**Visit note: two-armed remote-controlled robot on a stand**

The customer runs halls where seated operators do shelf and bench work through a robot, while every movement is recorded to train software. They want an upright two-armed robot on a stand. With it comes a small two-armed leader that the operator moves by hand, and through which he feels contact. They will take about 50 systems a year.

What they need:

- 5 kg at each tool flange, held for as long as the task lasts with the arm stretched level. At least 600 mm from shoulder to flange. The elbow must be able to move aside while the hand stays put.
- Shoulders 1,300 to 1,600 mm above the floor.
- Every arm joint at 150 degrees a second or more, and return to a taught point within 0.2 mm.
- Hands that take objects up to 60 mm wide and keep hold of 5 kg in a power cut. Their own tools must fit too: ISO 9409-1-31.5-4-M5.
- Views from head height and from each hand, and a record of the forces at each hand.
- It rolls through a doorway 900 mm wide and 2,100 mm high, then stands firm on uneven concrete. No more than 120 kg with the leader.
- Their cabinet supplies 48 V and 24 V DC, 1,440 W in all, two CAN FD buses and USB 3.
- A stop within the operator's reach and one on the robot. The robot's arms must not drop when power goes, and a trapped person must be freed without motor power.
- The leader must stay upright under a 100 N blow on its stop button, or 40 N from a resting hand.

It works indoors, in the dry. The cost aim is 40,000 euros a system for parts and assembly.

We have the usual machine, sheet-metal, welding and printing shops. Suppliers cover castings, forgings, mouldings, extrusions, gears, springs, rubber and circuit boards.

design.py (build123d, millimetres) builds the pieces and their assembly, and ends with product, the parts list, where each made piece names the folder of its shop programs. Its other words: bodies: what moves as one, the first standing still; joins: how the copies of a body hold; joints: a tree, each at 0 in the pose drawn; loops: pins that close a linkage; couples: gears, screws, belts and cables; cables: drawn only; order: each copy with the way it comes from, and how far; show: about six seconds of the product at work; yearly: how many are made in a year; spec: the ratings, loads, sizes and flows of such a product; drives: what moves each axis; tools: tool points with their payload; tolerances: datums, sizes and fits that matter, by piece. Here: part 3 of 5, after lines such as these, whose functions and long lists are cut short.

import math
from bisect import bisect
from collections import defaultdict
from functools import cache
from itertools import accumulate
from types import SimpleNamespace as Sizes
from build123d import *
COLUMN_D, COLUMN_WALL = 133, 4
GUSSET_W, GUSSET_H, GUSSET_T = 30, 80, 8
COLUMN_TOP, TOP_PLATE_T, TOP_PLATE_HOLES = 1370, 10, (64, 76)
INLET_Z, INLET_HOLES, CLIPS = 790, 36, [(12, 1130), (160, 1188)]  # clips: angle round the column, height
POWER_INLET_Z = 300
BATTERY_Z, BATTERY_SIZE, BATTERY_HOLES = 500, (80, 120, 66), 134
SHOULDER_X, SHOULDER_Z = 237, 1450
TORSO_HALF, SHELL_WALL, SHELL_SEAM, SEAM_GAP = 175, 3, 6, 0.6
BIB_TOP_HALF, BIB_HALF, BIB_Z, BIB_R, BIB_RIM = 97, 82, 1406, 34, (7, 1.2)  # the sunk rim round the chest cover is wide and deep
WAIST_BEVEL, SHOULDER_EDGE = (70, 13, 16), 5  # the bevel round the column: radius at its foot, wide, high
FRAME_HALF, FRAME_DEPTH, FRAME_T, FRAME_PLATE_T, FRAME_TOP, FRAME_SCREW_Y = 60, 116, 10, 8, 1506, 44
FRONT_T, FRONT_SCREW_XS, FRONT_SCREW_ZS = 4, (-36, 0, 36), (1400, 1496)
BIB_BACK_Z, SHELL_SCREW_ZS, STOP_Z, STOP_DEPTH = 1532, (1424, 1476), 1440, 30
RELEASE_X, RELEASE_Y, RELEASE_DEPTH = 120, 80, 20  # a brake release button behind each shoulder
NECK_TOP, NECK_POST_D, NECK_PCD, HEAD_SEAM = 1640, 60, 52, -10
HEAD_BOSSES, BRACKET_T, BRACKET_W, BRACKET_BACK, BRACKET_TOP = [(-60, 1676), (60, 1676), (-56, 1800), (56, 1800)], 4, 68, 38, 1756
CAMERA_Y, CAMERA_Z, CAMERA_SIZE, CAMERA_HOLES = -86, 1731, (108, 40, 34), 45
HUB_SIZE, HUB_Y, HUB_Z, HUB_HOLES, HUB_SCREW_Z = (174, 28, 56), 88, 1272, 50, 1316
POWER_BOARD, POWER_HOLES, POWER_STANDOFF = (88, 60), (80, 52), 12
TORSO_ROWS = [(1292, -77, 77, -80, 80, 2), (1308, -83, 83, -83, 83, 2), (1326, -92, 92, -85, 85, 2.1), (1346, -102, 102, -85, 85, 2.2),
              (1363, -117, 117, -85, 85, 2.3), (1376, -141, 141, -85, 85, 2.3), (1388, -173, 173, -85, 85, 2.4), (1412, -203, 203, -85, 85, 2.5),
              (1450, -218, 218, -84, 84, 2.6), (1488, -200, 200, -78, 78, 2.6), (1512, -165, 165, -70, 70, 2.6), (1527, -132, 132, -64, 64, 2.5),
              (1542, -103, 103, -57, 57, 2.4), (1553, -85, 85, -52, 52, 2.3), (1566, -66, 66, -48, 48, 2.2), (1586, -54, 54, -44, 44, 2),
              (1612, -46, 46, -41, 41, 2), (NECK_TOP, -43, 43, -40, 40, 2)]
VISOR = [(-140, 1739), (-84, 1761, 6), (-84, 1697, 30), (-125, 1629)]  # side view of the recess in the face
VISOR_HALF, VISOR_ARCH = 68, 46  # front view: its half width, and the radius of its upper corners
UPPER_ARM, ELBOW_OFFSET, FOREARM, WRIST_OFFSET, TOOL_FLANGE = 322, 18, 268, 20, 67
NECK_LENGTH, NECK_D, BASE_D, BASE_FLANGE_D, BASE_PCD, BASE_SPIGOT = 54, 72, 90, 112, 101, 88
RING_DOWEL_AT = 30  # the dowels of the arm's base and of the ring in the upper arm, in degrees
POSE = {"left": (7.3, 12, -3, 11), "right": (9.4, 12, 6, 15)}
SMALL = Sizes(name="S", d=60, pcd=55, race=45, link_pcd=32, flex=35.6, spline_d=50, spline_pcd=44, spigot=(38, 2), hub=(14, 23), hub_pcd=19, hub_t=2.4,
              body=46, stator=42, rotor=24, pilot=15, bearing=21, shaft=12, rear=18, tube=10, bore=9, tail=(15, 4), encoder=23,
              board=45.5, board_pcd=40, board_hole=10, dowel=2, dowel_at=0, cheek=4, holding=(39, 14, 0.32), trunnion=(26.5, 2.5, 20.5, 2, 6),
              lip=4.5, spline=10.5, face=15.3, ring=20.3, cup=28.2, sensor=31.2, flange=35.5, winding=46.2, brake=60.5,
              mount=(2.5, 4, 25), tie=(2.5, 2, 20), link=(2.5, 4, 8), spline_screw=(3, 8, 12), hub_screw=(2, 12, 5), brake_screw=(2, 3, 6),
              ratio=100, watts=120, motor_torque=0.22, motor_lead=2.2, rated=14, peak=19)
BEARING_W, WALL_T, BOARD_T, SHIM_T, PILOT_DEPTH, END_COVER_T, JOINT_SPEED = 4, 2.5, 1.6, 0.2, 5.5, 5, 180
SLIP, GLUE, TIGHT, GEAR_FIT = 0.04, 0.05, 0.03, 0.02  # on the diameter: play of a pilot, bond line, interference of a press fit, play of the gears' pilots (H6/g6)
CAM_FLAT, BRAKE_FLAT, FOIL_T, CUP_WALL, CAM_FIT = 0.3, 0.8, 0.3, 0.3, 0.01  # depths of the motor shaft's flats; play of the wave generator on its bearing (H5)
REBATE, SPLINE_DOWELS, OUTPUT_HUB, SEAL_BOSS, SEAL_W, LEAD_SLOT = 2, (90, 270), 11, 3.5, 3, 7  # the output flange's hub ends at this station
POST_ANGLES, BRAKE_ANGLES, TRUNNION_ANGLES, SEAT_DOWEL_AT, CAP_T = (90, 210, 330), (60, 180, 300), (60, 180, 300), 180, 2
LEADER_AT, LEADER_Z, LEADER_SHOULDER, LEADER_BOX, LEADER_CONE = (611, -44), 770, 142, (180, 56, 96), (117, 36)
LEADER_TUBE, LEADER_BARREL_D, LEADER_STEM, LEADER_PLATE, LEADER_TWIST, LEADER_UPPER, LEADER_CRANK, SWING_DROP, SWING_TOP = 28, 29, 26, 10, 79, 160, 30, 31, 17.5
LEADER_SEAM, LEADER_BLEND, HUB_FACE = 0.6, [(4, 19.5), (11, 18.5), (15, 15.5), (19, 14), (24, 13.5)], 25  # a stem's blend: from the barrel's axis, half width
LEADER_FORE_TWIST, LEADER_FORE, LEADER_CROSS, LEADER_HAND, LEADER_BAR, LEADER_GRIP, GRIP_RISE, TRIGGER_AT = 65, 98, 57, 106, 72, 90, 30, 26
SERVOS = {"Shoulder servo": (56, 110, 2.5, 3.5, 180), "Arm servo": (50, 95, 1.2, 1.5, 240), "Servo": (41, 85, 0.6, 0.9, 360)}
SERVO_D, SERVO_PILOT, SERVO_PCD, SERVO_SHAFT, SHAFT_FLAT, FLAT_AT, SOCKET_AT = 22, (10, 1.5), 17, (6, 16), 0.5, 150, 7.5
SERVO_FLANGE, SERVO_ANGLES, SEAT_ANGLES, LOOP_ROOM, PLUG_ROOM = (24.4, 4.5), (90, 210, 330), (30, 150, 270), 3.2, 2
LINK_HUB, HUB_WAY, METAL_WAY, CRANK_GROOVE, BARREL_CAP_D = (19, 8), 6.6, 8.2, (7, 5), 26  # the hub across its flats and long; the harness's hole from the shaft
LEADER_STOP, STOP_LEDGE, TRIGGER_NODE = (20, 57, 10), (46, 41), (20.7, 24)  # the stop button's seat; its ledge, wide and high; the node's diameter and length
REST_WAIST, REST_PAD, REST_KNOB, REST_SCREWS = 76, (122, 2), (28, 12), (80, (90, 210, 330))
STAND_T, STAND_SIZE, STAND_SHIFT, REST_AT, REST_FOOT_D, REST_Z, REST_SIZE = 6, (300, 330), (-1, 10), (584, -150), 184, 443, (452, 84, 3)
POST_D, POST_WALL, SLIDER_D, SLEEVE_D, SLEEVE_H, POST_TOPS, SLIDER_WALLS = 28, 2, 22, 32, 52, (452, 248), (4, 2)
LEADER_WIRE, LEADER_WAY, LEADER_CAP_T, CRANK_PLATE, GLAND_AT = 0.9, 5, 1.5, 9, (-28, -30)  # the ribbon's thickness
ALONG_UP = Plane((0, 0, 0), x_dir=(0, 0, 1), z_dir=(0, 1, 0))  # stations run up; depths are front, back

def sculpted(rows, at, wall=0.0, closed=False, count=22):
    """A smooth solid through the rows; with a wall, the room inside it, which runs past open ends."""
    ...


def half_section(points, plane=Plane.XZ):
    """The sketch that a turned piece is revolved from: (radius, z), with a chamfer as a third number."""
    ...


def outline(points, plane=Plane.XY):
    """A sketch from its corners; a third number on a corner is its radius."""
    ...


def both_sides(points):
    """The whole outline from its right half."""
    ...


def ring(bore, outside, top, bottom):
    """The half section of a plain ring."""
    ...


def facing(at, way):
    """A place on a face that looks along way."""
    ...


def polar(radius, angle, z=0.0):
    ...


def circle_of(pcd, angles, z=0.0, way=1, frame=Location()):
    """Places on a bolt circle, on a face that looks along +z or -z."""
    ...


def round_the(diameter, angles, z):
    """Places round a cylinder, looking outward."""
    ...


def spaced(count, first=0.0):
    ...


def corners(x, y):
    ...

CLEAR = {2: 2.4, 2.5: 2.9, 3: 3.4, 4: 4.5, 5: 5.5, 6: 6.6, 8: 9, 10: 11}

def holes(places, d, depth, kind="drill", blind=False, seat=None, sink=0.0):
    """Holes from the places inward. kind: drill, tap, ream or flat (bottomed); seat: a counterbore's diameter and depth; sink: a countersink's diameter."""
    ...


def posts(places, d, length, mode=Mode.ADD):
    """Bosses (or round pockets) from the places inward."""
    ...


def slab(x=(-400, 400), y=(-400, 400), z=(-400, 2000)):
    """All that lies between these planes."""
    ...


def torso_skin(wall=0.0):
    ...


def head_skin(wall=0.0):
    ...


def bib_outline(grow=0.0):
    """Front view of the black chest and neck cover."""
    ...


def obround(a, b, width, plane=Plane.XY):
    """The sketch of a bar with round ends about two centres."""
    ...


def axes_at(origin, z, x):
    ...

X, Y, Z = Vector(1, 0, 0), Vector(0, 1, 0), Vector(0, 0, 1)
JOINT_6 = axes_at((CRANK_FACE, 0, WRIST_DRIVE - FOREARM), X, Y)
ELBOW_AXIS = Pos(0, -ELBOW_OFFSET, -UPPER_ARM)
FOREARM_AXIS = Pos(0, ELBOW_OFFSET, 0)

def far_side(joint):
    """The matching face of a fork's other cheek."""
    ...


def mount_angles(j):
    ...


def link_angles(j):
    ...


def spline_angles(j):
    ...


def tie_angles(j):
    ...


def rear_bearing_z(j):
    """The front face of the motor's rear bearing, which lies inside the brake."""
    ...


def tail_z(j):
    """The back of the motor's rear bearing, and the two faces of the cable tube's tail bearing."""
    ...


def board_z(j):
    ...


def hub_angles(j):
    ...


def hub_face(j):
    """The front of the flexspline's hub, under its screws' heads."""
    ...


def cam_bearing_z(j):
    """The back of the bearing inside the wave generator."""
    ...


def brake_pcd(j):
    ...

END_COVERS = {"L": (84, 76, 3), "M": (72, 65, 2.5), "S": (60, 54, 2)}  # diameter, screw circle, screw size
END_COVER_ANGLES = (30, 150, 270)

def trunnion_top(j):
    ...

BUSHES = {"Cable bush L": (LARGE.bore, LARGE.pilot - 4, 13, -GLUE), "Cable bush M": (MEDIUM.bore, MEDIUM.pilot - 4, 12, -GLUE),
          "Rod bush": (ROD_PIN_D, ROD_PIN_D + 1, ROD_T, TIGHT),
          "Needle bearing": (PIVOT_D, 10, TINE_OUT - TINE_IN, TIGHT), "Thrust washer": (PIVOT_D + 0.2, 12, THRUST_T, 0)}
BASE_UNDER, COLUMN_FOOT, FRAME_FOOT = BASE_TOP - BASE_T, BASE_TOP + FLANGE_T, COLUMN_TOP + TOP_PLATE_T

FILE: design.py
def make_column():
    r = COLUMN_D / 2
    with BuildPart() as tube:
        revolve(ring(COLUMN_D - 2 * COLUMN_WALL, COLUMN_D, COLUMN_TOP, COLUMN_FOOT), Axis.Z)
        for z, apart in ((INLET_Z, INLET_HOLES), (POWER_INLET_Z, INLET_HOLES), (BATTERY_Z, BATTERY_HOLES)):
            holes([facing((0, r, z), Y)], 22, COLUMN_WALL + 1.5)
            holes([facing((0, r, z + s * apart / 2), Y) for s in (1, -1)], 4, COLUMN_WALL + 0.2, "tap")
    return tube.part


def make_gusset():
    with BuildPart() as gusset:
        extrude(outline([(0, 0), (GUSSET_W, 0), (GUSSET_W, GUSSET_H, 12), (0, GUSSET_H)]), GUSSET_T)
    return gusset.part


def make_column_top():
    with BuildPart() as plate:
        revolve(ring(50, COLUMN_D + 14, TOP_PLATE_T, 0), Axis.Z)
        holes([Pos(x, y, TOP_PLATE_T) for x, y in corners(*TOP_PLATE_HOLES)], 6, TOP_PLATE_T, "tap")
    return plate.part


def make_inlet():
    """A panel socket for power or for data, with its plug, on its saddle; z points out of the column"""
    with BuildPart() as socket:
        extrude(outline([(x, y, 6) for x, y in both_sides([(14, -INLET_HOLES / 2 - 7), (14, INLET_HOLES / 2 + 7)])], Plane.XY.offset(4)), -8)
        posts([facing((0, 40, -COLUMN_D / 2), Y)], COLUMN_D, 80, Mode.SUBTRACT)
        revolve(half_section([(0, -14), (10.9, -14), (10.9, 4), (12, 4), (12, 30), (8, 42), (0, 42)]), Axis.Z)
        holes([Pos(0, s * INLET_HOLES / 2, 4) for s in (1, -1)], CLEAR[4], 6)
    return socket.part

def make_battery():
    """Feeds the brake release buttons when the cabinet is dead. On a saddle like the inlets'; z points out of the column"""
    w, h, d = BATTERY_SIZE
    with BuildPart() as pack:
        extrude(outline([(x, y, 6) for x, y in both_sides([(14, -BATTERY_HOLES / 2 - 7), (14, BATTERY_HOLES / 2 + 7)])], Plane.XY.offset(4)), -8)
        extrude(outline([(x, y, 6) for x, y in both_sides([(w / 2, -h / 2), (w / 2, h / 2)])], Plane.XY.offset(1)), d - 1)
        posts([facing((0, 80, -COLUMN_D / 2), Y)], COLUMN_D, 160, Mode.SUBTRACT)
        posts([Pos(0, 0, 3)], 21.8, 17)  # its lead's way into the column
        holes([Pos(0, s * BATTERY_HOLES / 2, 4) for s in (1, -1)], CLEAR[4], 6)
    return pack.part


def make_cable_clip():
    """Self-adhesive; z points out of the column."""
    with BuildPart() as clip:
        extrude(outline([(x, z, 2) for x, z in both_sides([(9, -3), (9, 13)])], Plane.XZ), 13, both=True)
        posts([facing((0, 40, -COLUMN_D / 2), Y)], COLUMN_D, 80, Mode.SUBTRACT)
        posts([facing((0, 20, 7), Y)], 7, 40, Mode.SUBTRACT)
    return clip.part


# ---------------------------------------------------------------- Torso and head
CHEEK_FOOT, FRAME_ROOF = FRAME_FOOT + FRAME_PLATE_T, FRAME_TOP + FRAME_PLATE_T
POWER_TOP, HUB_TOP, HUB_MIDDLE = CHEEK_FOOT + POWER_STANDOFF + BOARD_T, HUB_Z + HUB_SIZE[2], HUB_Y + HUB_SIZE[1] / 2
CHEEK_SCREWS = corners(2 * FRAME_HALF - FRAME_T, 2 * FRAME_SCREW_Y)
SHELL_SCREWS = [(s * (FRAME_HALF - FRAME_T / 2), z) for s in (1, -1) for z in SHELL_SCREW_ZS]


def frame_plate():
    return outline([(x, y, 4) for x, y in both_sides([(FRAME_HALF + 2, -FRAME_DEPTH / 2), (FRAME_HALF + 2, FRAME_DEPTH / 2)])])


def front_threads():
    """In the front edge of the frame's foot and roof."""
    holes([facing((x, -FRAME_DEPTH / 2, FRAME_PLATE_T / 2), -Y) for x in FRONT_SCREW_XS], 4, 7.5, "tap", blind=True)


def make_frame_foot():
    with BuildPart() as plate:
        extrude(frame_plate(), FRAME_PLATE_T)
        posts([Pos(0, 0, FRAME_PLATE_T)], 50, FRAME_PLATE_T, Mode.SUBTRACT)
        holes([Pos(x, y, FRAME_PLATE_T) for x, y in corners(*TOP_PLATE_HOLES)], CLEAR[6], FRAME_PLATE_T)
        holes([facing((x, y, 0), -Z) for x, y in CHEEK_SCREWS], CLEAR[5], FRAME_PLATE_T, sink=11.2)
        holes([Pos(x, y, FRAME_PLATE_T) for x, y in corners(*POWER_HOLES)], 3, FRAME_PLATE_T, "tap")
        front_threads()
    return plate.part


def make_frame_cheek():
    """Flat on z = 0, with the shoulder axis at the origin and y upward."""
    low, high = CHEEK_FOOT - SHOULDER_Z, FRAME_TOP - SHOULDER_Z
    with BuildPart() as cheek:
        extrude(outline(both_sides([(FRAME_DEPTH / 2, low), (FRAME_DEPTH / 2, high)])), FRAME_T)
        revolve(half_section([(0, 0), (BASE_SPIGOT / 2, 0), (BASE_SPIGOT / 2, FRAME_T - 0.5), (BASE_SPIGOT / 2 + 0.5, FRAME_T), (0, FRAME_T)]), Axis.Z, mode=Mode.SUBTRACT)
        holes(circle_of(BASE_PCD, spaced(6), FRAME_T), 5, FRAME_T, "tap")
        holes(circle_of(BASE_PCD, spaced(2, RING_DOWEL_AT), FRAME_T), 4, FRAME_T, "ream")  # for the left arm's dowel, and for the right one's
        holes([facing((s * FRAME_SCREW_Y, y, FRAME_T / 2), way) for s in (1, -1) for y, way in ((low, -Y), (high, Y))], 5, 10, "tap", blind=True)
        holes([facing((s * FRAME_DEPTH / 2, z - SHOULDER_Z, FRAME_T / 2), s * X) for s in (1, -1) for z in SHELL_SCREW_ZS + FRONT_SCREW_ZS], 4, 8.5, "tap", blind=True)
    return cheek.part


def make_frame_roof():
    with BuildPart() as plate:
        extrude(frame_plate(), FRAME_PLATE_T)
        posts([Pos(0, 0, FRAME_PLATE_T)], 36, FRAME_PLATE_T, Mode.SUBTRACT)
        holes([Pos(x, y, FRAME_PLATE_T) for x, y in CHEEK_SCREWS], CLEAR[5], FRAME_PLATE_T, sink=11.2)
        holes(circle_of(NECK_PCD, spaced(4, 45), FRAME_PLATE_T), CLEAR[4], FRAME_PLATE_T)
        front_threads()
    return plate.part


FRONT_SCREWS = ([(x, z + FRAME_PLATE_T / 2) for x in FRONT_SCREW_XS for z in (FRAME_FOOT, FRAME_TOP)]
                + [(s * (FRAME_HALF - FRAME_T / 2), z) for s in (1, -1) for z in FRONT_SCREW_ZS])


def make_frame_front():
    """Keeps the frame square under the arms' moments; flat on z = 0, with the shoulders' height at y = 0."""
    with BuildPart() as plate:
        extrude(outline([(x, z - SHOULDER_Z, 2) for x, z in both_sides([(FRAME_HALF, FRAME_FOOT), (FRAME_HALF, FRAME_ROOF)])]), FRONT_T)
        holes([Pos(x, z - SHOULDER_Z, FRONT_T) for x, z in FRONT_SCREWS + SHELL_SCREWS], CLEAR[4], FRONT_T)
    return plate.part


def make_power_board():
    with BuildPart() as board:
        extrude(outline([(x, y, 3) for x, y in both_sides([(POWER_BOARD[0] / 2, -POWER_BOARD[1] / 2), (POWER_BOARD[0] / 2, POWER_BOARD[1] / 2)])]), BOARD_T)
        holes([Pos(x, y, BOARD_T) for x, y in corners(*POWER_HOLES)], 3.2, BOARD_T)
    return board.part


def make_standoff():
    with BuildPart() as post:
        with BuildSketch():
            RegularPolygon(2.75, 6, major_radius=False)
        extrude(amount=POWER_STANDOFF)
        posts([Pos()], 3, 6)
        holes([Pos(0, 0, POWER_STANDOFF)], 3, 7, "flat", blind=True)
    return post.part


NECK_END = NECK_TOP - SHELL_WALL


def make_neck_post():
    with BuildPart() as post:
        revolve(ring(2 * NECK_PCD - NECK_POST_D, NECK_POST_D, NECK_END, FRAME_ROOF), Axis.Z)
        holes(circle_of(NECK_PCD, spaced(4, 45), NECK_END) + circle_of(NECK_PCD, spaced(4, 45), FRAME_ROOF, -1), 4, 11, "tap", blind=True)
    return post.part


def bib_region(grow=0.0):
    """What the black cover takes of the torso: the chest in front, and only the nape behind."""
    with BuildPart() as region:
        extrude(bib_outline(grow), 120, both=True)
        add(slab(y=(-20 + grow, 200), z=(1300, BIB_BACK_Z - grow)), mode=Mode.SUBTRACT)
    return region.part


def waist_bevel(inset=0.0):
    """The half section of what the bevel takes off the torso's lower edge."""
    (r, wide, high), foot = WAIST_BEVEL, TORSO_ROWS[0][0] + inset * 1.6
    return half_section([(r - wide, foot - high), (r + 3 * wide, foot - high), (r + 3 * wide, foot + 3 * high)])


def make_torso_shell(s):
    """s is -1 for the front shell and 1 for the back."""
    edge = FRAME_DEPTH / 2 + FRONT_T * (s < 0)
    with BuildPart() as room:
        add(torso_skin(SHELL_WALL))
        add(slab(x=(SHELL_WALL - TORSO_HALF, TORSO_HALF - SHELL_WALL), z=(TORSO_ROWS[0][0] + SHELL_WALL, 1700)), mode=Mode.INTERSECT)
        revolve(waist_bevel(SHELL_WALL), Axis.Z, mode=Mode.SUBTRACT)
        if s > 0:
            posts([facing((x, edge, z), -Y) for x, z in SHELL_SCREWS], 14, 40, Mode.SUBTRACT)
            posts([facing((x, 66, HUB_SCREW_Z), -Y) for x in (HUB_HOLES / 2, -HUB_HOLES / 2)], 9, 30, Mode.SUBTRACT)
            posts([facing((0, 80, STOP_Z), -Y)], 44, 20, Mode.SUBTRACT)
            posts([facing((x, RELEASE_Y - 9, STOP_Z), -Y) for x in (RELEASE_X, -RELEASE_X)], 22, 20, Mode.SUBTRACT)
    with BuildPart() as shell:
        add(torso_skin())
        add(slab((-TORSO_HALF, TORSO_HALF)), mode=Mode.INTERSECT)
        fillet([edge for end in shell.faces().filter_by(Axis.X) for edge in end.edges()], SHOULDER_EDGE)
        revolve(waist_bevel(), Axis.Z, mode=Mode.SUBTRACT)
        add(slab(y=(SHELL_SEAM + SEAM_GAP / 2, 200) if s > 0 else (-200, SHELL_SEAM - SEAM_GAP / 2)), mode=Mode.INTERSECT)
        if s < 0:
            with BuildPart(mode=Mode.SUBTRACT):
                add(bib_region(BIB_RIM[0]))
                add(torso_skin(BIB_RIM[1]), mode=Mode.SUBTRACT)
        else:  # seats of the camera hub and the buttons
            posts([facing((x, RELEASE_Y, STOP_Z), Y) for x in (RELEASE_X, -RELEASE_X)], 20, 8)
            posts([facing((x, HUB_Y, HUB_SCREW_Z), Y) for x in (HUB_HOLES / 2, -HUB_HOLES / 2)], 14, 14)
            posts([facing((0, 85, STOP_Z), Y)], 42, 4)
        add(room.part, mode=Mode.SUBTRACT)
        add(bib_region(), mode=Mode.SUBTRACT)
        posts([facing((TORSO_HALF + 1, 0, SHOULDER_Z), X)], BASE_D + 3, 2 * TORSO_HALF + 2, Mode.SUBTRACT)
        posts([Pos(0, 0, TORSO_ROWS[0][0] + 10)], COLUMN_D + 2, 20, Mode.SUBTRACT)
        if s > 0:
            holes([facing((x, 90, z), Y) for x, z in SHELL_SCREWS], CLEAR[4], 90 - edge, seat=(8.5, 90 - edge - 5))
            holes([facing((x, HUB_Y, HUB_SCREW_Z), Y) for x in (HUB_HOLES / 2, -HUB_HOLES / 2)], 2.3, 12, "flat", blind=True)
            holes([facing((0, 86, STOP_Z), Y)], 22.5, 8)
            holes([facing((x, RELEASE_Y, STOP_Z), Y) for x in (RELEASE_X, -RELEASE_X)], 12.5, 9)
            holes([facing((0, 90, HUB_TOP + 14), Y)], 16, 12)
        else:  # two webs reach in to the frame's cheeks
            with BuildPart():
                add(torso_skin(SHELL_WALL / 2))
                add(slab((5 - TORSO_HALF, TORSO_HALF - 5), (-edge - 5, -edge), (SHELL_SCREW_ZS[0] - 10, SHELL_SCREW_ZS[1] + 8)), mode=Mode.INTERSECT)
                add(slab(x=(FRAME_T - FRAME_HALF + 3, FRAME_HALF - FRAME_T - 3)), mode=Mode.SUBTRACT)
            holes([facing((x, -edge - 5, z), -Y) for x, z in SHELL_SCREWS], CLEAR[4], 5)
    return shell.part


def make_chest_cover():
    with BuildPart() as room:
        add(torso_skin(SHELL_WALL))
        add(slab(z=(1300, NECK_END)), mode=Mode.INTERSECT)
    with BuildPart() as cover:
        add(torso_skin())
        add(bib_region(-SEAM_GAP), mode=Mode.INTERSECT)
        add(room.part, mode=Mode.SUBTRACT)
        holes(circle_of(NECK_PCD, spaced(4, 45), NECK_TOP), CLEAR[4], SHELL_WALL)
        holes([Pos(0, 0, NECK_TOP)], 30, SHELL_WALL)
    return cover.part


def make_stop_button():
    """22 mm, two opening contacts; z points out of the panel. Its head is drawn in one with its body"""
    with BuildPart() as button:
        revolve(half_section([(0, -STOP_DEPTH), (10.4, -STOP_DEPTH), (10.4, -14), (11, -14), (11, 0), (14.5, 0), (14.5, 10), (9, 10), (9, 16), (20, 16), (20, 24, 4), (0, 27)]), Axis.Z)
    return button.part


def make_release_button():
    """12 mm, closed only while it is held, with its head sunk in a guard ring; z points out of the panel."""
    with BuildPart() as button:
        revolve(half_section([(0, -RELEASE_DEPTH), (5.4, -RELEASE_DEPTH), (5.4, -12), (6, -12), (6, 0), (8.5, 0), (8.5, 5, 0.8), (6, 5), (6, 3), (0, 3)]), Axis.Z)
    return button.part


def make_ring_nut(d, outside, height):
    with BuildPart() as nut:
        revolve(ring(d, outside, 0, -height), Axis.Z)
    return nut.part


def make_camera_hub():
    w, d, h = HUB_SIZE
    with BuildPart() as hub:
        extrude(outline([(x, y, 4) for x, y in both_sides([(w / 2, 0), (w / 2, d)])]), h)
        holes([facing((x, d, HUB_SCREW_Z - HUB_Z), Y) for x in (HUB_HOLES / 2, -HUB_HOLES / 2)], 3.2, d, seat=(6.5, d - 4))
    return hub.part


BRACKET_FRONT, BRACKET_BACK_TOP, HEAD_SCREWS = CAMERA_Y + CAMERA_SIZE[2], 1694, [(x, z) for x in (20, -20) for z in (1660, 1686)]


def make_head_bracket():
    """A bent channel on the neck: the camera is on its front leg, the head on its back leg"""
    t = BRACKET_T
    with BuildPart() as bracket:
        extrude(outline([(BRACKET_FRONT, BRACKET_TOP), (BRACKET_FRONT, NECK_TOP, 2 * t + 1), (BRACKET_BACK, NECK_TOP, 2 * t + 1), (BRACKET_BACK, BRACKET_BACK_TOP),
                         (BRACKET_BACK - t, BRACKET_BACK_TOP), (BRACKET_BACK - t, NECK_TOP + t, t + 1), (BRACKET_FRONT + t, NECK_TOP + t, t + 1), (BRACKET_FRONT + t, BRACKET_TOP)],
                        Plane.YZ), BRACKET_W / 2, both=True)
        holes(circle_of(NECK_PCD, spaced(4, 45), NECK_TOP + t), CLEAR[4], t)
        holes([Pos(0, 0, NECK_TOP + t)], 30, t)
        holes([facing((x, BRACKET_FRONT + t, CAMERA_Z + 10), Y) for x in (CAMERA_HOLES / 2, -CAMERA_HOLES / 2)], CLEAR[3], t)
        holes([facing((x, BRACKET_BACK, z), Y) for x, z in HEAD_SCREWS], 4, t, "tap")
    return bracket.part


def make_head_camera():
    w, h, d = CAMERA_SIZE
    with BuildPart() as camera:
        extrude(outline([(x, z, 16) for x, z in both_sides([(w / 2, -h / 2), (w / 2, h / 2)])], Plane.XZ), -d)
        extrude(outline([(x, z, 12) for x, z in both_sides([(w / 2 - 4, 4 - h / 2), (w / 2 - 4, h / 2 - 4)])], Plane.XZ), -1, mode=Mode.SUBTRACT)
        posts([facing((x, 1, 0), -Y) for x in (-36, -12, 0, 36)], 9, 1, Mode.SUBTRACT)
        holes([facing((x, d, 10), Y) for x in (CAMERA_HOLES / 2, -CAMERA_HOLES / 2)], 3, 7, "flat", blind=True)
    return camera.part


def visor_recess(side_view, grow=0.0):
    """The hollow in the face, arched above the camera."""
    with BuildPart(mode=Mode.PRIVATE) as recess:
        extrude(outline(side_view, Plane.YZ), 100, both=True)
        extrude(outline(both_sides([(VISOR_HALF + grow, VISOR[3][1] - 20), (VISOR_HALF + grow, VISOR[1][1] + 1 + grow, VISOR_ARCH + grow)]), Plane.XZ), 200, mode=Mode.INTERSECT)
    return recess.part


def make_head_shell(s):
    """s is -1 for the face and 1 for the back of the head."""
    w, h, _ = CAMERA_SIZE
    neck = [r for r in TORSO_ROWS if r[0] > 1560]
    with BuildPart() as room:
        add(head_skin(SHELL_WALL))
        if s < 0:
            add(visor_recess([(VISOR[0][0], VISOR[0][1] + 4), (VISOR[1][0] + 3, VISOR[1][1] + 5), (VISOR[2][0] + 3, VISOR[2][1] - 1, 33), (VISOR[3][0], VISOR[3][1] - 6)],
                             SHELL_WALL), mode=Mode.SUBTRACT)
        else:
            posts([facing((x, BRACKET_BACK, z), -Y) for x, z in HEAD_SCREWS], 14, 50, Mode.SUBTRACT)
        posts([facing((x, HEAD_SEAM - s, z), -s * Y) for x, z in HEAD_BOSSES], 12, 120, Mode.SUBTRACT)
    with BuildPart() as shell:
        add(head_skin())
        add(slab(y=(HEAD_SEAM, 200) if s > 0 else (-200, HEAD_SEAM)), mode=Mode.INTERSECT)
        if s < 0:
            add(visor_recess(VISOR), mode=Mode.SUBTRACT)
        add(room.part, mode=Mode.SUBTRACT)
        add(sculpted(neck, ALONG_UP, -1.5, count=8), mode=Mode.SUBTRACT)
        if s < 0:
            extrude(outline([(x, z, 16.8) for x, z in both_sides([(w / 2 + 0.8, CAMERA_Z - h / 2 - 0.8), (w / 2 + 0.8, CAMERA_Z + h / 2 + 0.8)])], Plane.XZ.offset(70)), 20,
                    mode=Mode.SUBTRACT)
            holes([facing((x, HEAD_SEAM, z), Y) for x, z in HEAD_BOSSES], 2.3, 11, "flat", blind=True)
        else:
            holes([facing((x, 90, z), Y) for x, z in HEAD_BOSSES], 3.2, 90 - HEAD_SEAM, seat=(7, 90 - HEAD_SEAM - 5))
            holes([facing((x, 90, z), Y) for x, z in HEAD_SCREWS], CLEAR[4], 90 - BRACKET_BACK, seat=(8.5, 90 - BRACKET_BACK - 6))
    return shell.part


# ---------------------------------------------------------------- Leader
# Each servo's place in the link that holds it: z = 0 is the next link's face, and y points to the side that the bus comes from, or goes on to.
CASE_1 = axes_at((LEADER_CONE[0], 0, 0), X, Y)
CASE_2 = axes_at((0, -HUB_FACE, 0), -Y, Z)
CASE_3 = axes_at((0, 0, -LEADER_TWIST), -Z, X)
CASE_4 = axes_at((LEADER_CRANK, 0, 0), X, -Y)
CASE_5 = axes_at((0, 0, -LEADER_FORE_TWIST), -Z, -Y)
CASE_6 = axes_at((HUB_FACE, 0, 0), X, -Y)
CASE_7 = axes_at((0, -HUB_FACE, -LEADER_CROSS), -Y, X)
SERVO_KINDS = ("Shoulder servo", "Shoulder servo", "Arm servo", "Shoulder servo", "Servo", "Arm servo", "Servo")
# The faces of the links that sit on the shafts; x points to the harness's hole.
SHOULDER_HUB = axes_at((LEADER_CONE[0] - LEADER_SHOULDER, 0, 0), X, -Y) * Rot(0, 0, -FLAT_AT)
SWING_HUB = axes_at((0, -HUB_FACE, 0), -Y, -Z)
SERVO_FRONT, POCKET_R, POCKET_W = -LOOP_ROOM - SERVO_FLANGE[1], SERVO_FLANGE[0] / 2, 13
GRIP_END = Pos(0, 0, -LEADER_HAND) * Rot(GRIP_RISE, 0, 0) * axes_at((0, LEADER_GRIP, 0), Y, X)


def servo_back(kind):
    return SERVO_FRONT - SERVOS[kind][0]


def seat_screws(at, diameter=LEADER_TUBE):
    """Round a servo's flange."""
    return [at * place for place in round_the(diameter, SEAT_ANGLES, SERVO_FRONT + SERVO_FLANGE[1] / 2)]


def set_screw_place(at, radius):
    return at * facing(polar(radius, FLAT_AT, LINK_HUB[1] / 2), polar(1, FLAT_AT))


def make_servo(kind):
    """Gearhead, motor, output encoder and driver in one case, with two flat bus sockets on its back."""
    r, back, (pilot, high), bore = SERVO_D / 2, servo_back(kind), SERVO_PILOT, SERVO_SHAFT[0] / 2 + 0.03
    with BuildPart() as case:
        revolve(half_section([(0, back), (r, back, 1), (r, SERVO_FRONT, 0.3), (pilot / 2, SERVO_FRONT), (pilot / 2, SERVO_FRONT + high, 0.2), (bore, SERVO_FRONT + high),
                              (bore, SERVO_FRONT - 12), (0, SERVO_FRONT - 12)]), Axis.Z)
        add([Rot(0, 0, a) * slab((SOCKET_AT - 4, SOCKET_AT), (-2.6, 2.6), (back - 1.6, back)) for a in (0, 90)])
        holes(circle_of(SERVO_PCD, SERVO_ANGLES, SERVO_FRONT), 2.5, 4.5, "flat", blind=True)
    return case.part


def make_servo_shaft():
    r, end = (SERVO_SHAFT[0] - CAM_FIT) / 2, SERVO_FRONT + SERVO_SHAFT[1]
    with BuildPart() as shaft:
        revolve(half_section([(0, SERVO_FRONT - 11.9), (r, SERVO_FRONT - 11.9), (r, end, 0.3), (0, end)]), Axis.Z)
        add(Rot(0, 0, FLAT_AT) * slab(x=(SERVO_SHAFT[0] / 2 - SHAFT_FLAT, 10), z=(0, end)), mode=Mode.SUBTRACT)
    return shaft.part


def servo_flange_profile():
    bore, r = (SERVO_PILOT[0] + SLIP) / 2, SERVO_FLANGE[0] / 2
    return [(bore, -LOOP_ROOM), (r, -LOOP_ROOM), (r, SERVO_FRONT), (bore, SERVO_FRONT, 0.3)]


def make_servo_flange():
    """Screwed to the servo's face, it slides into a link with it, and three countersunk screws hold it there without play. The harness passes a notch."""
    d, thickness = SERVO_FLANGE
    with BuildPart() as flange:
        revolve(half_section(servo_flange_profile()), Axis.Z)
        for s in (1, -1):
            extrude(obround((s * (d / 2 + 0.7), 0), (s * d, 0), LEADER_WAY, Plane.XY.offset(SERVO_FRONT)), thickness, mode=Mode.SUBTRACT)
        holes(circle_of(SERVO_PCD, SERVO_ANGLES, -LOOP_ROOM), CLEAR[2.5], thickness, sink=5.6)
        holes(seat_screws(Pos(), d), 2.5, 5, "tap", blind=True)
    return flange.part


def servo_pocket(at, kind, stem=False, play=0.3):
    """The mouth takes the flange, and in front of it the harness's spiral. Lobes beside the case take the ribbon: to the mouth, and in a barrel to its stem."""
    with BuildSketch() as pocket:
        Circle(SERVO_D / 2 + 0.15)
        SlotOverall(2 * POCKET_R, POCKET_W)
        if stem:
            with Locations((0, POCKET_R - POCKET_W / 2)):
                Circle(POCKET_W / 2)
    extrude(at * Pos(0, 0, SERVO_FRONT) * pocket.sketch, -SERVOS[kind][0] - PLUG_ROOM, mode=Mode.SUBTRACT)
    r = (SERVO_FLANGE[0] + play) / 2
    revolve(at * half_section([(0, 0), (r + 0.3, 0), (r + 0.3, -LEADER_SEAM), (r, -LEADER_SEAM - 0.3), (r, SERVO_FRONT), (0, SERVO_FRONT)]), Axis(at), mode=Mode.SUBTRACT)
    posts(seat_screws(at, LEADER_TUBE + 20), 5.6, 10, Mode.SUBTRACT)
    holes(seat_screws(at), CLEAR[2.5], LEADER_TUBE / 2 - r + 0.2, sink=5.6)


def shaft_holes(at, thickness):
    """In a metal link: the bore for a servo's shaft, and the thread of the set screw on its flat."""
    holes([at * Pos(0, 0, thickness)], SERVO_SHAFT[0], thickness, "ream")
    holes([set_screw_place(at, LEADER_TUBE / 2)], 4, LEADER_TUBE / 2 - 2.2, "tap")


def make_link_hub():
    """Bonded into a nylon link, which its flats drive; the harness passes it."""
    flats, length = LINK_HUB
    with BuildPart() as hub:
        with BuildSketch():
            RegularPolygon(flats / 2, 6, major_radius=False)
        extrude(amount=length)
        holes([Pos(0, 0, length)], SERVO_SHAFT[0], length, "ream")
        holes([Pos(HUB_WAY, 0, length)], LEADER_WAY, length)
        holes([set_screw_place(Pos(), flats / 2)], 4, flats / 2 - 2.2, "tap")
    return hub.part


def hub_pocket(at):
    with BuildSketch() as pocket:
        RegularPolygon(LINK_HUB[0] / 2 + 0.1, 6, major_radius=False)
    extrude(at * pocket.sketch, LINK_HUB[1], mode=Mode.SUBTRACT)
    posts([set_screw_place(at, 16)], 4.5, 7, Mode.SUBTRACT)


def barrel_end(kind):
    return servo_back(kind) - PLUG_ROOM - LEADER_CAP_T


def barrel(at, kind):
    """Round the servo at, from its seam to its cap."""
    r, end = LEADER_BARREL_D / 2, barrel_end(kind)
    revolve(at * half_section([(0, -LEADER_SEAM), (r, -LEADER_SEAM), (r, end, 0.4), (0, end)]), Axis(at))


def barrel_pocket(at, kind):
    servo_pocket(at, kind, stem=True)
    posts([at * facing((0, 0, barrel_end(kind)), -Z)], BARREL_CAP_D + 0.4, LEADER_CAP_T, Mode.SUBTRACT)


def make_barrel_cap():
    """The hatch over a servo's sockets; it is prised out at its notch."""
    with BuildPart() as cap:
        with BuildSketch():
            Circle(BARREL_CAP_D / 2)
            with Locations((0, -BARREL_CAP_D / 2)):
                Circle(1.2, mode=Mode.SUBTRACT)
        extrude(amount=LEADER_CAP_T)
    return cap.part


def blend(at=Location(), flare=1.0):
    """A stem's root, which flares along x into the barrel above it."""
    r = LEADER_BLEND[-1][1]
    add(at * Solid.make_loft([Wire(Edge.make_ellipse(r + (half - r) * flare, r, Plane.XY.offset(-z))) for z, half in LEADER_BLEND]))


def seam(at, d):
    """A fine groove round a tube."""
    revolve(at * ring(d - LEADER_SEAM, d + 1, LEADER_SEAM / 2, -LEADER_SEAM / 2), Axis(at), mode=Mode.SUBTRACT)


def make_leader_shoulder():
    """Its barrel is drawn out backward round a servo that carries the arm"""
    stem = -SHOULDER_HUB.position.X
    with BuildPart() as link:
        barrel(CASE_2, "Shoulder servo")
        posts([facing(SHOULDER_HUB.position, -X)], LEADER_STEM, stem)
        barrel_pocket(CASE_2, "Shoulder servo")
        hub_pocket(SHOULDER_HUB)
        posts([facing(SHOULDER_HUB.position, -X)], LINK_HUB[0] - 1, stem, Mode.SUBTRACT)
    return link.part


def swing_outline(y):
    return obround((0, 0), (0, -SWING_DROP), LEADER_TUBE, Plane.XZ.offset(y))


def swing_link(tube_end, way_from, way_to):
    """A plate on a shaft that looks forward, stepping back to a tube under the barrel; the harness lies in a groove in its face."""
    front = HUB_FACE + LEADER_PLATE
    extrude(swing_outline(HUB_FACE), LEADER_PLATE)
    add(slab((-LEADER_TUBE / 2, LEADER_TUBE / 2), (-HUB_FACE, 0), (-SWING_DROP, -SWING_TOP)))
    posts([Pos(0, 0, -SWING_TOP)], LEADER_TUBE, tube_end - SWING_TOP)
    extrude(obround((0, -way_from), (0, -way_to), LEADER_WAY + 0.5, Plane.XZ.offset(front)), -3.5, mode=Mode.SUBTRACT)
    holes([facing((0, -front, -way_from), -Y)], LEADER_WAY, LEADER_PLATE)


def make_leader_cap():
    """Covers a swing plate's shaft and harness."""
    with BuildPart() as cap:
        extrude(swing_outline(HUB_FACE + LEADER_PLATE), LEADER_CAP_T)
    return cap.part


UPPER_WAY = LEADER_TWIST + servo_back("Arm servo") + 0.4


def make_leader_upper():
    front = HUB_FACE + LEADER_PLATE
    with BuildPart() as link:
        swing_link(LEADER_TWIST - LEADER_SEAM, METAL_WAY, UPPER_WAY)
        servo_pocket(CASE_3, "Arm servo", play=SLIP)
        holes([facing((0, -front, -UPPER_WAY), -Y)], LEADER_WAY, front - SERVO_D / 2 + 0.3)
        shaft_holes(SWING_HUB, LEADER_PLATE)
    return link.part


def crank_ends(upper):
    """Its face on the twist servo's shaft, the thickness of the foot under that, and its face on the next shaft."""
    top, foot, out, low = (LEADER_TWIST, 12, LEADER_CRANK, LEADER_UPPER) if upper else (LEADER_FORE_TWIST, 9, HUB_FACE, LEADER_FORE)
    return axes_at((0, 0, -top), -Z, X), foot, axes_at((out, 0, -low), X, Z)


def crank_side(upper, inset=0.0, radius=5.0):
    """Side view of all that lies inside a crank's two outer faces."""
    twist, _, bend = crank_ends(upper)
    top, out, low = twist.position.Z - inset, bend.position.X + CRANK_PLATE - inset, bend.position.Z - LEADER_TUBE
    return outline([(-LEADER_TUBE, top), (out, top, radius) if radius else (out, top), (out, low), (-LEADER_TUBE, low)], Plane.XZ)


def crank_groove(upper, play=0.0):
    """Over the foot and down the plate."""
    (twist, _, bend), (wide, deep) = crank_ends(upper), CRANK_GROOVE
    top, out = twist.position.Z, bend.position.X + CRANK_PLATE
    with BuildPart(mode=Mode.PRIVATE) as groove:
        extrude(obround((METAL_WAY, 0), (out + wide, 0), wide - 2 * play, Plane.XY.offset(top)), play - deep)
        extrude(obround((0, top + wide), (0, bend.position.Z + METAL_WAY), wide - 2 * play, Plane.YZ.offset(out)), play - deep)
    return groove.part


def make_leader_crank(upper):
    """Steps out from a twist servo's shaft and down to the next one."""
    twist, foot, bend = crank_ends(upper)
    top, out, low, r = twist.position.Z, bend.position.X, bend.position.Z, LEADER_TUBE / 2
    with BuildPart() as link:
        extrude(outline([(0, top), (out + CRANK_PLATE, top, 5), (out + CRANK_PLATE, low), (out, low), (out, top - foot, 4.2), (0, top - foot)], Plane.XZ), r, both=True)
        posts([twist * Pos(0, 0, foot)], LEADER_TUBE, foot)
        posts([bend * Pos(0, 0, CRANK_PLATE)], LEADER_TUBE, CRANK_PLATE)
        add(crank_groove(upper), mode=Mode.SUBTRACT)
        holes([bend * Pos(METAL_WAY, 0, CRANK_PLATE)], LEADER_WAY, CRANK_PLATE)
        shaft_holes(twist, foot)
        shaft_holes(bend, CRANK_PLATE)
    return link.part


def make_crank_cover(upper):
    """A channel that lies flush in the crank's groove, over the harness."""
    _, _, bend = crank_ends(upper)
    with BuildPart() as channel:
        extrude(crank_side(upper, LEADER_CAP_T, 5 - LEADER_CAP_T), CRANK_GROOVE[0] / 2 - 0.1 - LEADER_CAP_T, both=True)
    with BuildPart() as cover:
        add(crank_groove(upper, 0.1))
        extrude(crank_side(upper), LEADER_TUBE, both=True, mode=Mode.INTERSECT)
        add(slab(x=(LEADER_TUBE / 2 - 1, 100)), mode=Mode.INTERSECT)
        add(channel.part, mode=Mode.SUBTRACT)
    return cover.part


ELBOW_DUCT = (-8.5, 10)  # from the barrel's pocket to the twist servo's back: where it lies, its diameter


def make_leader_elbow():
    root = LEADER_BLEND[-1][0] - 1
    with BuildPart() as link:
        barrel(CASE_4, "Shoulder servo")
        blend()
        posts([Pos(0, 0, -root)], LEADER_TUBE, LEADER_FORE_TWIST - LEADER_SEAM - root)
        seam(Pos(0, 0, -root - 4), LEADER_TUBE)
        barrel_pocket(CASE_4, "Shoulder servo")
        servo_pocket(CASE_5, "Servo")
        posts([Pos(ELBOW_DUCT[0], 0, 0)], ELBOW_DUCT[1], 15, Mode.SUBTRACT)
    return link.part


def make_leader_wrist(s):
    root = LEADER_BLEND[-1][0] - 1
    with BuildPart() as link:
        barrel(CASE_6, "Arm servo")
        blend()
        posts([Pos(0, 0, -root)], LEADER_TUBE, LEADER_CROSS - 2 * root)
        blend(Pos(0, 0, -LEADER_CROSS) * Rot(180, 0, 90))
        barrel(CASE_7, "Servo")
        seam(Pos(0, 0, -LEADER_CROSS / 2), LEADER_TUBE)
        barrel_pocket(CASE_6, "Arm servo")
        barrel_pocket(CASE_7, "Servo")
        posts([Pos()], 2 * LEADER_WAY, LEADER_CROSS, Mode.SUBTRACT)
        if s < 0:
            mirror(about=Plane.YZ, mode=Mode.REPLACE)
    return link.part


HANDLE_WAY = (SWING_TOP + SWING_DROP) / 2


def make_leader_handle(s):
    r, root, bar, front = LEADER_TUBE / 2 + 1, LEADER_BLEND[-1][0] - 1, Pos(0, 0, -LEADER_HAND), HUB_FACE + LEADER_PLATE
    with BuildPart() as handle:
        swing_link(LEADER_HAND - root, HUB_WAY, HANDLE_WAY)
        blend(bar * Rot(180, 0, 0), 0.6)
        revolve(axes_at(bar.position, X, Y) * half_section([(0, -19), (r, -19, 1.5), (r, LEADER_BAR, 3), (0, LEADER_BAR)]), Axis(bar.position, X))
        seam(facing((TRIGGER_AT + 9, 0, -LEADER_HAND), X), 2 * r)
        seam(bar * Pos(0, 0, root + 4), LEADER_TUBE)
        posts([GRIP_END], LEADER_TUBE - 2, LEADER_GRIP)
        extrude(outline([(18, -LEADER_HAND), (LEADER_BAR - 8, -LEADER_HAND), (LEADER_BAR - 24, 26 - LEADER_HAND, 10), (22, 22 - LEADER_HAND, 6)], Plane.XZ), 10, both=True)
        # Hollow; the powder leaves by the grip's open end
        posts([GRIP_END], LEADER_TUBE - 7, LEADER_GRIP, Mode.SUBTRACT)
        posts([Pos(0, 0, -SWING_TOP - 2.5)], LEADER_TUBE - 6, LEADER_HAND - SWING_TOP - 2.5, Mode.SUBTRACT)
        posts([facing((TRIGGER_AT - 10, 0, -LEADER_HAND), X)], 2 * r - 5, TRIGGER_AT + 3, Mode.SUBTRACT)
        posts([facing((TRIGGER_AT, 0, -LEADER_HAND - r - 1), -Z)], 12.7, 19.5, Mode.SUBTRACT)
        posts([facing((TRIGGER_AT, 0, -LEADER_HAND - 5), X)], LEADER_WAY, TRIGGER_AT, Mode.SUBTRACT)
        posts([facing((0, -front, -HANDLE_WAY), -Y)], 8, front, Mode.SUBTRACT)
        if s < 0:
            mirror(about=Plane.YZ, mode=Mode.REPLACE)
        hub_pocket(SWING_HUB)
        posts([SWING_HUB * Pos(0, 0, LEADER_PLATE)], SERVO_SHAFT[0] + 4, LEADER_PLATE, Mode.SUBTRACT)
    return handle.part


def make_trigger():
    """A Hall-effect thumb lever; z = 0 is the back of its body."""
    with BuildPart() as lever:
        revolve(half_section([(0, 0), (6.1, 0, 0.5), (6.1, -18), (4, -19), (4, -33, 1.5), (0, -33)]), Axis.Z)
    return lever.part


def make_trigger_node():
    """Shuts the grip's end; it makes the trigger's 5 V from the bus and reports its travel there"""
    d, length = TRIGGER_NODE
    with BuildPart() as node:
        revolve(half_section([(0, 0), (d / 2, 0, 0.5), (d / 2, -length, 1), (0, -length)]), Axis.Z)
    return node.part


def leader_box(inset):
    w, _, h = LEADER_BOX
    return obround((h / 2 - w / 2, 0), (w / 2 - h / 2, 0), h - 2 * inset, Plane.XZ)


LID_SCREWS = corners(LEADER_BOX[0] - LEADER_BOX[2] + 24, LEADER_BOX[2] - 18)


def make_leader_housing():
    w, d, h = LEADER_BOX
    end, tip = LEADER_CONE[0] - LEADER_SEAM, LEADER_CONE[1]
    with BuildPart() as housing:
        extrude(leader_box(0), d / 2, both=True)
        fillet(housing.faces().sort_by(Axis.Y)[0].edges(), 8)
        revolve(axes_at((0, 0, 0), X, Y) * half_section([(0, -end), (tip / 2, -end), (tip / 2, 12 - end), (d / 2 - 2, 6 - w / 2),
                                                          (d / 2 - 2, w / 2 - 6), (tip / 2, end - 12), (tip / 2, end), (0, end)]), Axis.X)
        with BuildPart(mode=Mode.SUBTRACT):
            extrude(Pos(0, 3.5 - d / 2, 0) * leader_box(4), -d)
            add(slab(x=(12 - w / 2, w / 2 - 12)), mode=Mode.INTERSECT)
            posts([facing((x, d / 2, z), Y) for x, z in LID_SCREWS], 9, d, Mode.SUBTRACT)
            posts([Pos(0, 0, 30 - h / 2)], SLIDER_D + 10, 40, Mode.SUBTRACT)
        for s in (1, -1):
            servo_pocket(Rot(0, 0, 90 - s * 90) * CASE_1, "Shoulder servo")
        posts([facing((0, 0, -h / 2 - 1), -Z)], SLIDER_D + 0.6, 27, Mode.SUBTRACT)
        holes([facing((0, SLIDER_D / 2 + 5, 16 - h / 2), Y)], CLEAR[4], 6, seat=(8, 1))
        holes([facing((x, d / 2, z), Y) for x, z in LID_SCREWS], 2.3, 10, "flat", blind=True)
    return housing.part

def make_leader_lid():
    """Its ledge holds the stop button upright, so that the blow goes down the post into the foot"""
    (x, y, top), (wide, high), wall = LEADER_STOP, STOP_LEDGE, 3
    y -= LEADER_BOX[1] / 2

    def plan(inset, root):
        return outline([(x + u, v, *r) for u, v, *r in both_sides([(wide / 2 - inset, root), (wide / 2 - inset, y + wide / 2 - inset, 12 - inset)])], Plane.XY.offset(top - inset))

    with BuildPart() as lid:
        extrude(leader_box(0), -wall)
        extrude(plan(0, wall), -high)
        extrude(plan(wall, 0), 2 * wall - high, mode=Mode.SUBTRACT)
        holes([facing((u, wall, z), Y) for u, z in LID_SCREWS], 3.2, wall)
        holes([facing((GLAND_AT[0], wall, GLAND_AT[1]), Y)], 12.5, wall)
        holes([Pos(x, y, top)], 22.5, wall)
    return lid.part


def make_gland():
    """M12 x 1.5, for the leader's cable"""
    with BuildPart() as gland:
        revolve(half_section([(3.25, -8), (6, -8), (6, 5.5), (8.4, 5.5), (8.4, 16.5), (6, 22), (2.5, 22), (2.5, 20), (3.25, 20)]), Axis.Z)
        with BuildSketch():
            RegularPolygon(7.5, 6, major_radius=False)
            Circle(6, mode=Mode.SUBTRACT)
        extrude(amount=3.5)
    return gland.part


def make_leader_adapter():
    """The USB to servo-bus unit"""
    with BuildPart() as unit:
        Box(48, 14, 24, align=(Align.CENTER, Align.MIN, Align.CENTER))
    return unit.part


def make_leader_foot():
    w, d = STAND_SIZE
    with BuildPart() as foot:
        extrude(outline([(x + STAND_SHIFT[0], y + STAND_SHIFT[1], r) for x, y, r in both_sides([(w / 2 - 4, -d / 2, 140), (w / 2, d / 2, 105)])]), STAND_T)
        holes([facing((0, 0, 0), -Z)], CLEAR[6], STAND_T, sink=13.44)
        holes(circle_of(*REST_SCREWS, 0, -1, Pos(Vector(REST_AT) - Vector(LEADER_AT))), CLEAR[5], STAND_T, sink=11.2)
    return foot.part


def make_rest_foot():
    """Screwed onto the leader's foot from below."""
    with BuildPart() as foot:
        revolve(half_section([(0, 0), (REST_FOOT_D / 2, 0), (REST_FOOT_D / 2, STAND_T), (0, STAND_T)]), Axis.Z)
        holes(circle_of(*REST_SCREWS, 0, -1), 5, STAND_T, "tap")
        holes([facing((0, 0, 0), -Z)], CLEAR[6], STAND_T, sink=13.44)
    return foot.part


def post_plug_profile(bore):
    return [(0, 0), (bore / 2 - GLUE, 0, 0.3), (bore / 2 - GLUE, 20, 0.8), (0, 20)]


def make_post_plug(bore):
    with BuildPart() as plug:
        revolve(half_section(post_plug_profile(bore)), Axis.Z)
        holes([facing((0, 0, 0), -Z)], 6, 20, "tap")
    return plug.part


def post_length(k):
    return POST_TOPS[k] - STAND_T * (k + 1)


def make_post(k):
    """k is 0 for the leader's stand and 1 for the rest's."""
    with BuildPart() as post:
        revolve(ring(POST_D - 2 * POST_WALL, POST_D, post_length(k), 0), Axis.Z)
    return post.part


def slider_length(k):
    return (LEADER_Z - LEADER_BOX[2] / 2 + 26, REST_Z)[k] - POST_TOPS[k] + 100


def make_slider(k):
    """z = 0 is its top."""
    with BuildPart() as slider:
        revolve(ring(SLIDER_D - 2 * SLIDER_WALLS[k], SLIDER_D, 0, -slider_length(k)), Axis.Z)
        if k == 0:
            holes([facing((0, SLIDER_D / 2, -10), Y)], 4, SLIDER_WALLS[k] + 0.3, "tap")
    return slider.part


def post_sleeve_profile():
    bore, seat = SLIDER_D / 2 + 0.1, (POST_D + 2 * GLUE) / 2
    return [(bore, SLEEVE_H / 2, 0.4), (SLEEVE_D / 2, SLEEVE_H / 2, 1), (SLEEVE_D / 2, -SLEEVE_H / 2, 0.5), (seat, -SLEEVE_H / 2, 0.4), (seat, 0), (bore, 0)]


def make_post_sleeve():
    with BuildPart() as sleeve:
        revolve(half_section(post_sleeve_profile()), Axis.Z)
        holes([facing((0, SLEEVE_D / 2, SLEEVE_H / 4), Y)], 5, (SLEEVE_D - SLIDER_D) / 2 + 0.3, "tap")
    return sleeve.part


def make_rest_bar():
    w, d, t = REST_SIZE
    with BuildPart() as bar:
        root = w / 2 - REST_PAD[0]
        half = [(root - 6, REST_WAIST / 2, 3), (root, d / 2, 3), (w / 2, d / 2, 10)]
        extrude(outline(both_sides([(x, -y, r) for x, y, r in half] + half[::-1])), t)
        for s in (1, -1):
            extrude(obround((s * 38, 0), (s * 86, 0), 34), t, mode=Mode.SUBTRACT)
        holes([Pos(0, 0, t)], CLEAR[6], t)
    return bar.part


def make_rest_pad():
    (w, t), d = REST_PAD, REST_SIZE[1]
    with BuildPart() as pad:
        extrude(outline([(x, y, 9) for x, y in both_sides([(w / 2 - 1, 1 - d / 2), (w / 2 - 1, d / 2 - 1)])]), t)
    return pad.part


def make_rest_knob():
    d, high = REST_KNOB
    with BuildPart() as knob:
        revolve(half_section([(0, -16), (3, -16, 0.6), (3, 0), (d / 2, 0), (d / 2, high, 1.5), (0, high)]), Axis.Z)
    return knob.part


# ---------------------------------------------------------------- Where each copy stands, and the order in which it goes in
PLACES, BODIES = defaultdict(list), defaultdict(list, stand=[])
JOINS, JOINTS, COUPLES, LOOPS, DRIVES, TOOLS, GROUPS, CABLES = ([] for _ in range(8))
MODULES, LEADER_LINKS, MOUNT_TRAVEL = {}, {}, 70


def point(place, *at):
    return [round(v, 4) for v in (place * Pos(*at)).position] if at else [round(v, 4) for v in place.position]


def way(place, direction=Z):
    return [round(v, 6) for v in (place * Pos(direction)).position - place.position]


class Bench:
    """Pieces that are put together step by step; with a name, a group that is built aside."""

    def __init__(self, name=None):
        self.name, self.steps = name, []

    def together(self, items, coming=None, travel=130):
        """One step for these (piece, place, body); gives the copies' names."""
        names = []
        for piece, place, body in items:
            PLACES[piece].append(place)
            names.append(f"{piece}-{len(PLACES[piece])}")
            BODIES[body].append(names[-1])
        self.steps.append({"put": names, **({"from": coming, "travel": travel} if coming else {})})
        return names

    def put(self, piece, place, body, coming=None, travel=130, **joins):
        name, = self.together([(piece, place, body)], coming, travel)
        JOINS.extend([name, other, kind] for kind, others in joins.items() for other in ([others] if isinstance(others, str) else others))
        return name

    def screws(self, kind, d, length, places, body, travel=None):
        """Screws that look the same way go in together."""
        lots = defaultdict(list)
        for place in places:
            lots[tuple(round(v, 3) for v in way(place))].append(place)
        for lot in lots.values():
            self.together([(f"{kind} {'' if kind.startswith('Tapping') else 'M'}{d:g}x{length:g}", place, body) for place in lot], way(lot[0]), travel or length + 12)

    def take(self, group, coming=None, travel=130):
        GROUPS.append({"group": group.name, "steps": group.steps})
        self.steps.append({"put": ["@" + group.name], **({"from": coming, "travel": travel} if coming else {})})

    def bearing(self, piece, place, seat, inner_body, outer_body, coming):
        inner, outer = self.together([(piece + " inner", place, inner_body), (piece + " outer", place, outer_body)], coming, 50)
        JOINS.append([outer, seat, "glue"])
        return inner


def hinge(name, on, moves, place, direction, limits=None, **more):
    JOINTS.append({"name": name, "type": "hinge", "on": on, "moves": moves, "at": point(place), "axis": way(place, direction),
                   **({"range": [round(v, 1) for v in limits]} if limits else {}), **more})


def build_joint(j, name, at, turned, case, out, turns=None, sign=1):
    """One joint on the bench. at and turned place its housing and its output, case and out are their bodies."""
    unit, rotor, size, front, back = Bench(name), name + " rotor", " " + j.name, way(at), way(at, -Z)
    housing = unit.put("Motor housing" + size, at, case)
    rear = unit.bearing("Rotor bearing" + size, at * Pos(0, 0, rear_bearing_z(j) - BEARING_W), housing, rotor, case, front)
    unit.together([("Brake" + size, at, case), ("Brake disc" + size, at, rotor)], front)
    unit.screws("Countersunk screw", j.brake_screw[0], j.brake_screw[2], circle_of(brake_pcd(j), BRAKE_ANGLES, -j.brake - WALL_T, -1, at), case)
    stator = unit.put("Stator" + size, at, case, front, glue=housing)
    spindle = Bench(name + " spindle")
    shaft = spindle.put("Motor shaft" + size, at, rotor, press=rear)
    magnets = spindle.put("Rotor" + size, at, rotor, front, glue=shaft)
    unit.take(spindle, front)
    gauged = Bench(name + " sensor")
    sensor = gauged.put("Torque sensor" + size, at, case)
    gauged.put("Gauge foil" + size, at, case, back, 20, glue=sensor)
    gauged.put("Shaft seal" + size, at, case, back, 20, press=sensor)
    unit.take(gauged, front)
    unit.put("Friction shim" + size, at, case, front)
    unit.put("Flexspline" + size, at, case, front)
    unit.screws("Screw", j.hub_screw[0], j.hub_screw[2], circle_of(j.hub_pcd, hub_angles(j), hub_face(j), 1, at), case, 40)
    unit.put("Gear housing" + size, at, case, front)
    unit.together([("Output bearing inner" + size, turned, out), ("Output bearing outer" + size, at, case)], front)
    unit.screws("Screw", j.tie[0], j.tie[2], circle_of(j.pcd, tie_angles(j), -j.face, 1, at), case, MOUNT_TRAVEL)
    spline = unit.put("Circular spline" + size, turned, out, front)
    cam = unit.put("Wave generator" + size, at, rotor, front, glue=shaft)
    unit.put("Wave spring" + size, at, rotor, front)
    output, root = Bench(name + " output"), at * Pos(0, 0, cam_bearing_z(j))
    tube = output.put("Cable tube" + size, turned, out)
    centring, _ = output.together([(f"Cam bearing{size} {race}", root, body) for race, body in (("inner", out), ("outer", rotor))], front, 30)
    JOINS.append([centring, tube, "press"])
    flange = output.put("Output flange" + size, turned, out, front, 30, press=tube)
    unit.take(output, front)
    unit.screws("Button screw", j.spline_screw[0], j.spline_screw[2], circle_of(j.spline_pcd, spline_angles(j), -REBATE, 1, turned), out)
    for place in circle_of(j.spline_pcd, SPLINE_DOWELS, -j.lip - 5.5, 1, turned):
        unit.put("Dowel 3x8", place, out, front, 30, press=flange)
    carrier = Bench(name + " encoder")
    hub = carrier.put("Encoder hub" + size, at, rotor, glue=shaft)
    carrier.put("Motor encoder ring" + size, at, rotor, back, 20, glue=hub)
    unit.take(carrier, back)
    JOINS.append([unit.bearing("Tail bearing" + size, at * Pos(0, 0, tail_z(j)[2]), hub, out, rotor, back), tube, "press"])
    unit.put("Output encoder ring" + size, turned, out, back, glue=tube)
    unit.put("Drive board " + ("S" if j is SMALL else "L"), at * Pos(0, 0, board_z(j)) * Rot(180, 0, 0), case, back)
    unit.screws("Screw", 2, 6, circle_of(j.board_pcd, POST_ANGLES, board_z(j) - BOARD_T, -1, at), case)
    MODULES[name] = j, at, case
    hinge(rotor, case, rotor, at, Z * sign)
    COUPLES.append({"follows": rotor, "drive": turns or name, "ratio": j.ratio, "between": [cam, spline], "unit": True})
    DRIVES.append({"joint": name, "by": [stator, magnets], "rated": j.rated, "peak": j.peak, "speed": JOINT_SPEED, "brake": True})
    return unit


def clock(bench, d, length, at, seat, body):
    """A dowel, driven a little over half into the face at, which looks along z."""
    bench.put(f"Dowel {d}x{length}", at * Pos(0, 0, -length / 2 - 0.5), body, way(at), 60, press=seat)


def mount_joint(bench, j, name, seat, at, turned, case, out, **more):
    clock(bench, j.dowel, 2 * j.dowel + 2, at * Pos(polar(j.pcd / 2, SEAT_DOWEL_AT, -j.flange)), seat, case)
    bench.take(build_joint(j, name, at, turned, case, out, **more), way(at))
    bench.screws("Screw", j.mount[0], j.mount[2], circle_of(j.pcd, mount_angles(j), -j.face, 1, at), case, MOUNT_TRAVEL)


def output_dowel(j):
    return Pos(polar(j.link_pcd / 2, j.dowel_at, -j.dowel - 0.9))


def screw_to_output(bench, j, at, link, body, under_head=None, dowel=None):
    length = j.link[2] - 2 * bool(under_head)
    bench.screws("Screw", j.link[0], length, circle_of(j.link_pcd, link_angles(j), under_head or j.cheek, 1, at), body)
    bench.put(f"Dowel {j.dowel}x{dowel or 2 * j.dowel + 2}", at * output_dowel(j), body, way(at), 30, press=link)


def close_barrel(bench, j, at, case, out):
    """The end cover with its bearing."""
    _, pcd, screw = END_COVERS[j.name]
    cover = bench.put("End cover " + j.name, at, case, way(at))
    bench.screws("Countersunk screw", screw, 10, circle_of(pcd, END_COVER_ANGLES, 0, 1, at), case)
    bench.bearing("Bearing " + j.name, at * Pos(0, 0, -BEARING_W), cover, out, case, way(at))


def pin_fork(bench, j, frame, joint, fork, body):
    _, _, pcd, screw, length = j.trunnion
    for wired, cheek in ((j is not SMALL, frame * joint), (False, frame * far_side(joint))):
        trunnion = bench.put("Trunnion " + j.name, cheek, body, way(cheek), 30)
        bench.screws("Countersunk screw", screw, length, circle_of(pcd, TRUNNION_ANGLES, trunnion_top(j), 1, cheek), body)
        if wired:
            bush = "Cable bush " + j.name
            bench.put(bush, cheek * Pos(0, 0, trunnion_top(j) - BUSHES[bush][2]), body, way(cheek), 30, glue=trunnion)
    screw_to_output(bench, j, frame * joint, fork, body, dowel={"L": 14, "M": 10, "S": 8}[j.name])  # it stands proud, to be pulled before the fork comes off


def arm_frames(side):
    """The two arms share all pieces: the right one's forearm is turned half round."""
    s, (roll, twist, pitch, yaw) = (1 if side == "left" else -1), POSE[side]
    centre = Pos(s * SHOULDER_X, 0, SHOULDER_Z)
    upper = centre * Rot(0, -s * roll, 0)
    elbow = upper * ELBOW_AXIS
    forearm = elbow * FOREARM_AXIS * Rot(0, 0, s * twist + 90 - s * 90)
    pivot = forearm * Pos(0, 0, -FOREARM) * Rot(s * pitch, 0, 0)
    cross = pivot * Pos(0, 0, -WRIST_OFFSET)
    wrist = cross * Rot(0, yaw, 0)
    return Sizes(s=s, barrel=centre * Rot(0, 90 - s * 90, 0), upper=upper, elbow=elbow, forearm=forearm, pivot=pivot, cross=cross, wrist=wrist,
                 crank=forearm * JOINT_6 * Rot(0, 0, s * pitch), tool=wrist * Pos(0, 0, -TOOL_FLANGE) * Rot(0, 0, 90 - s * 90))
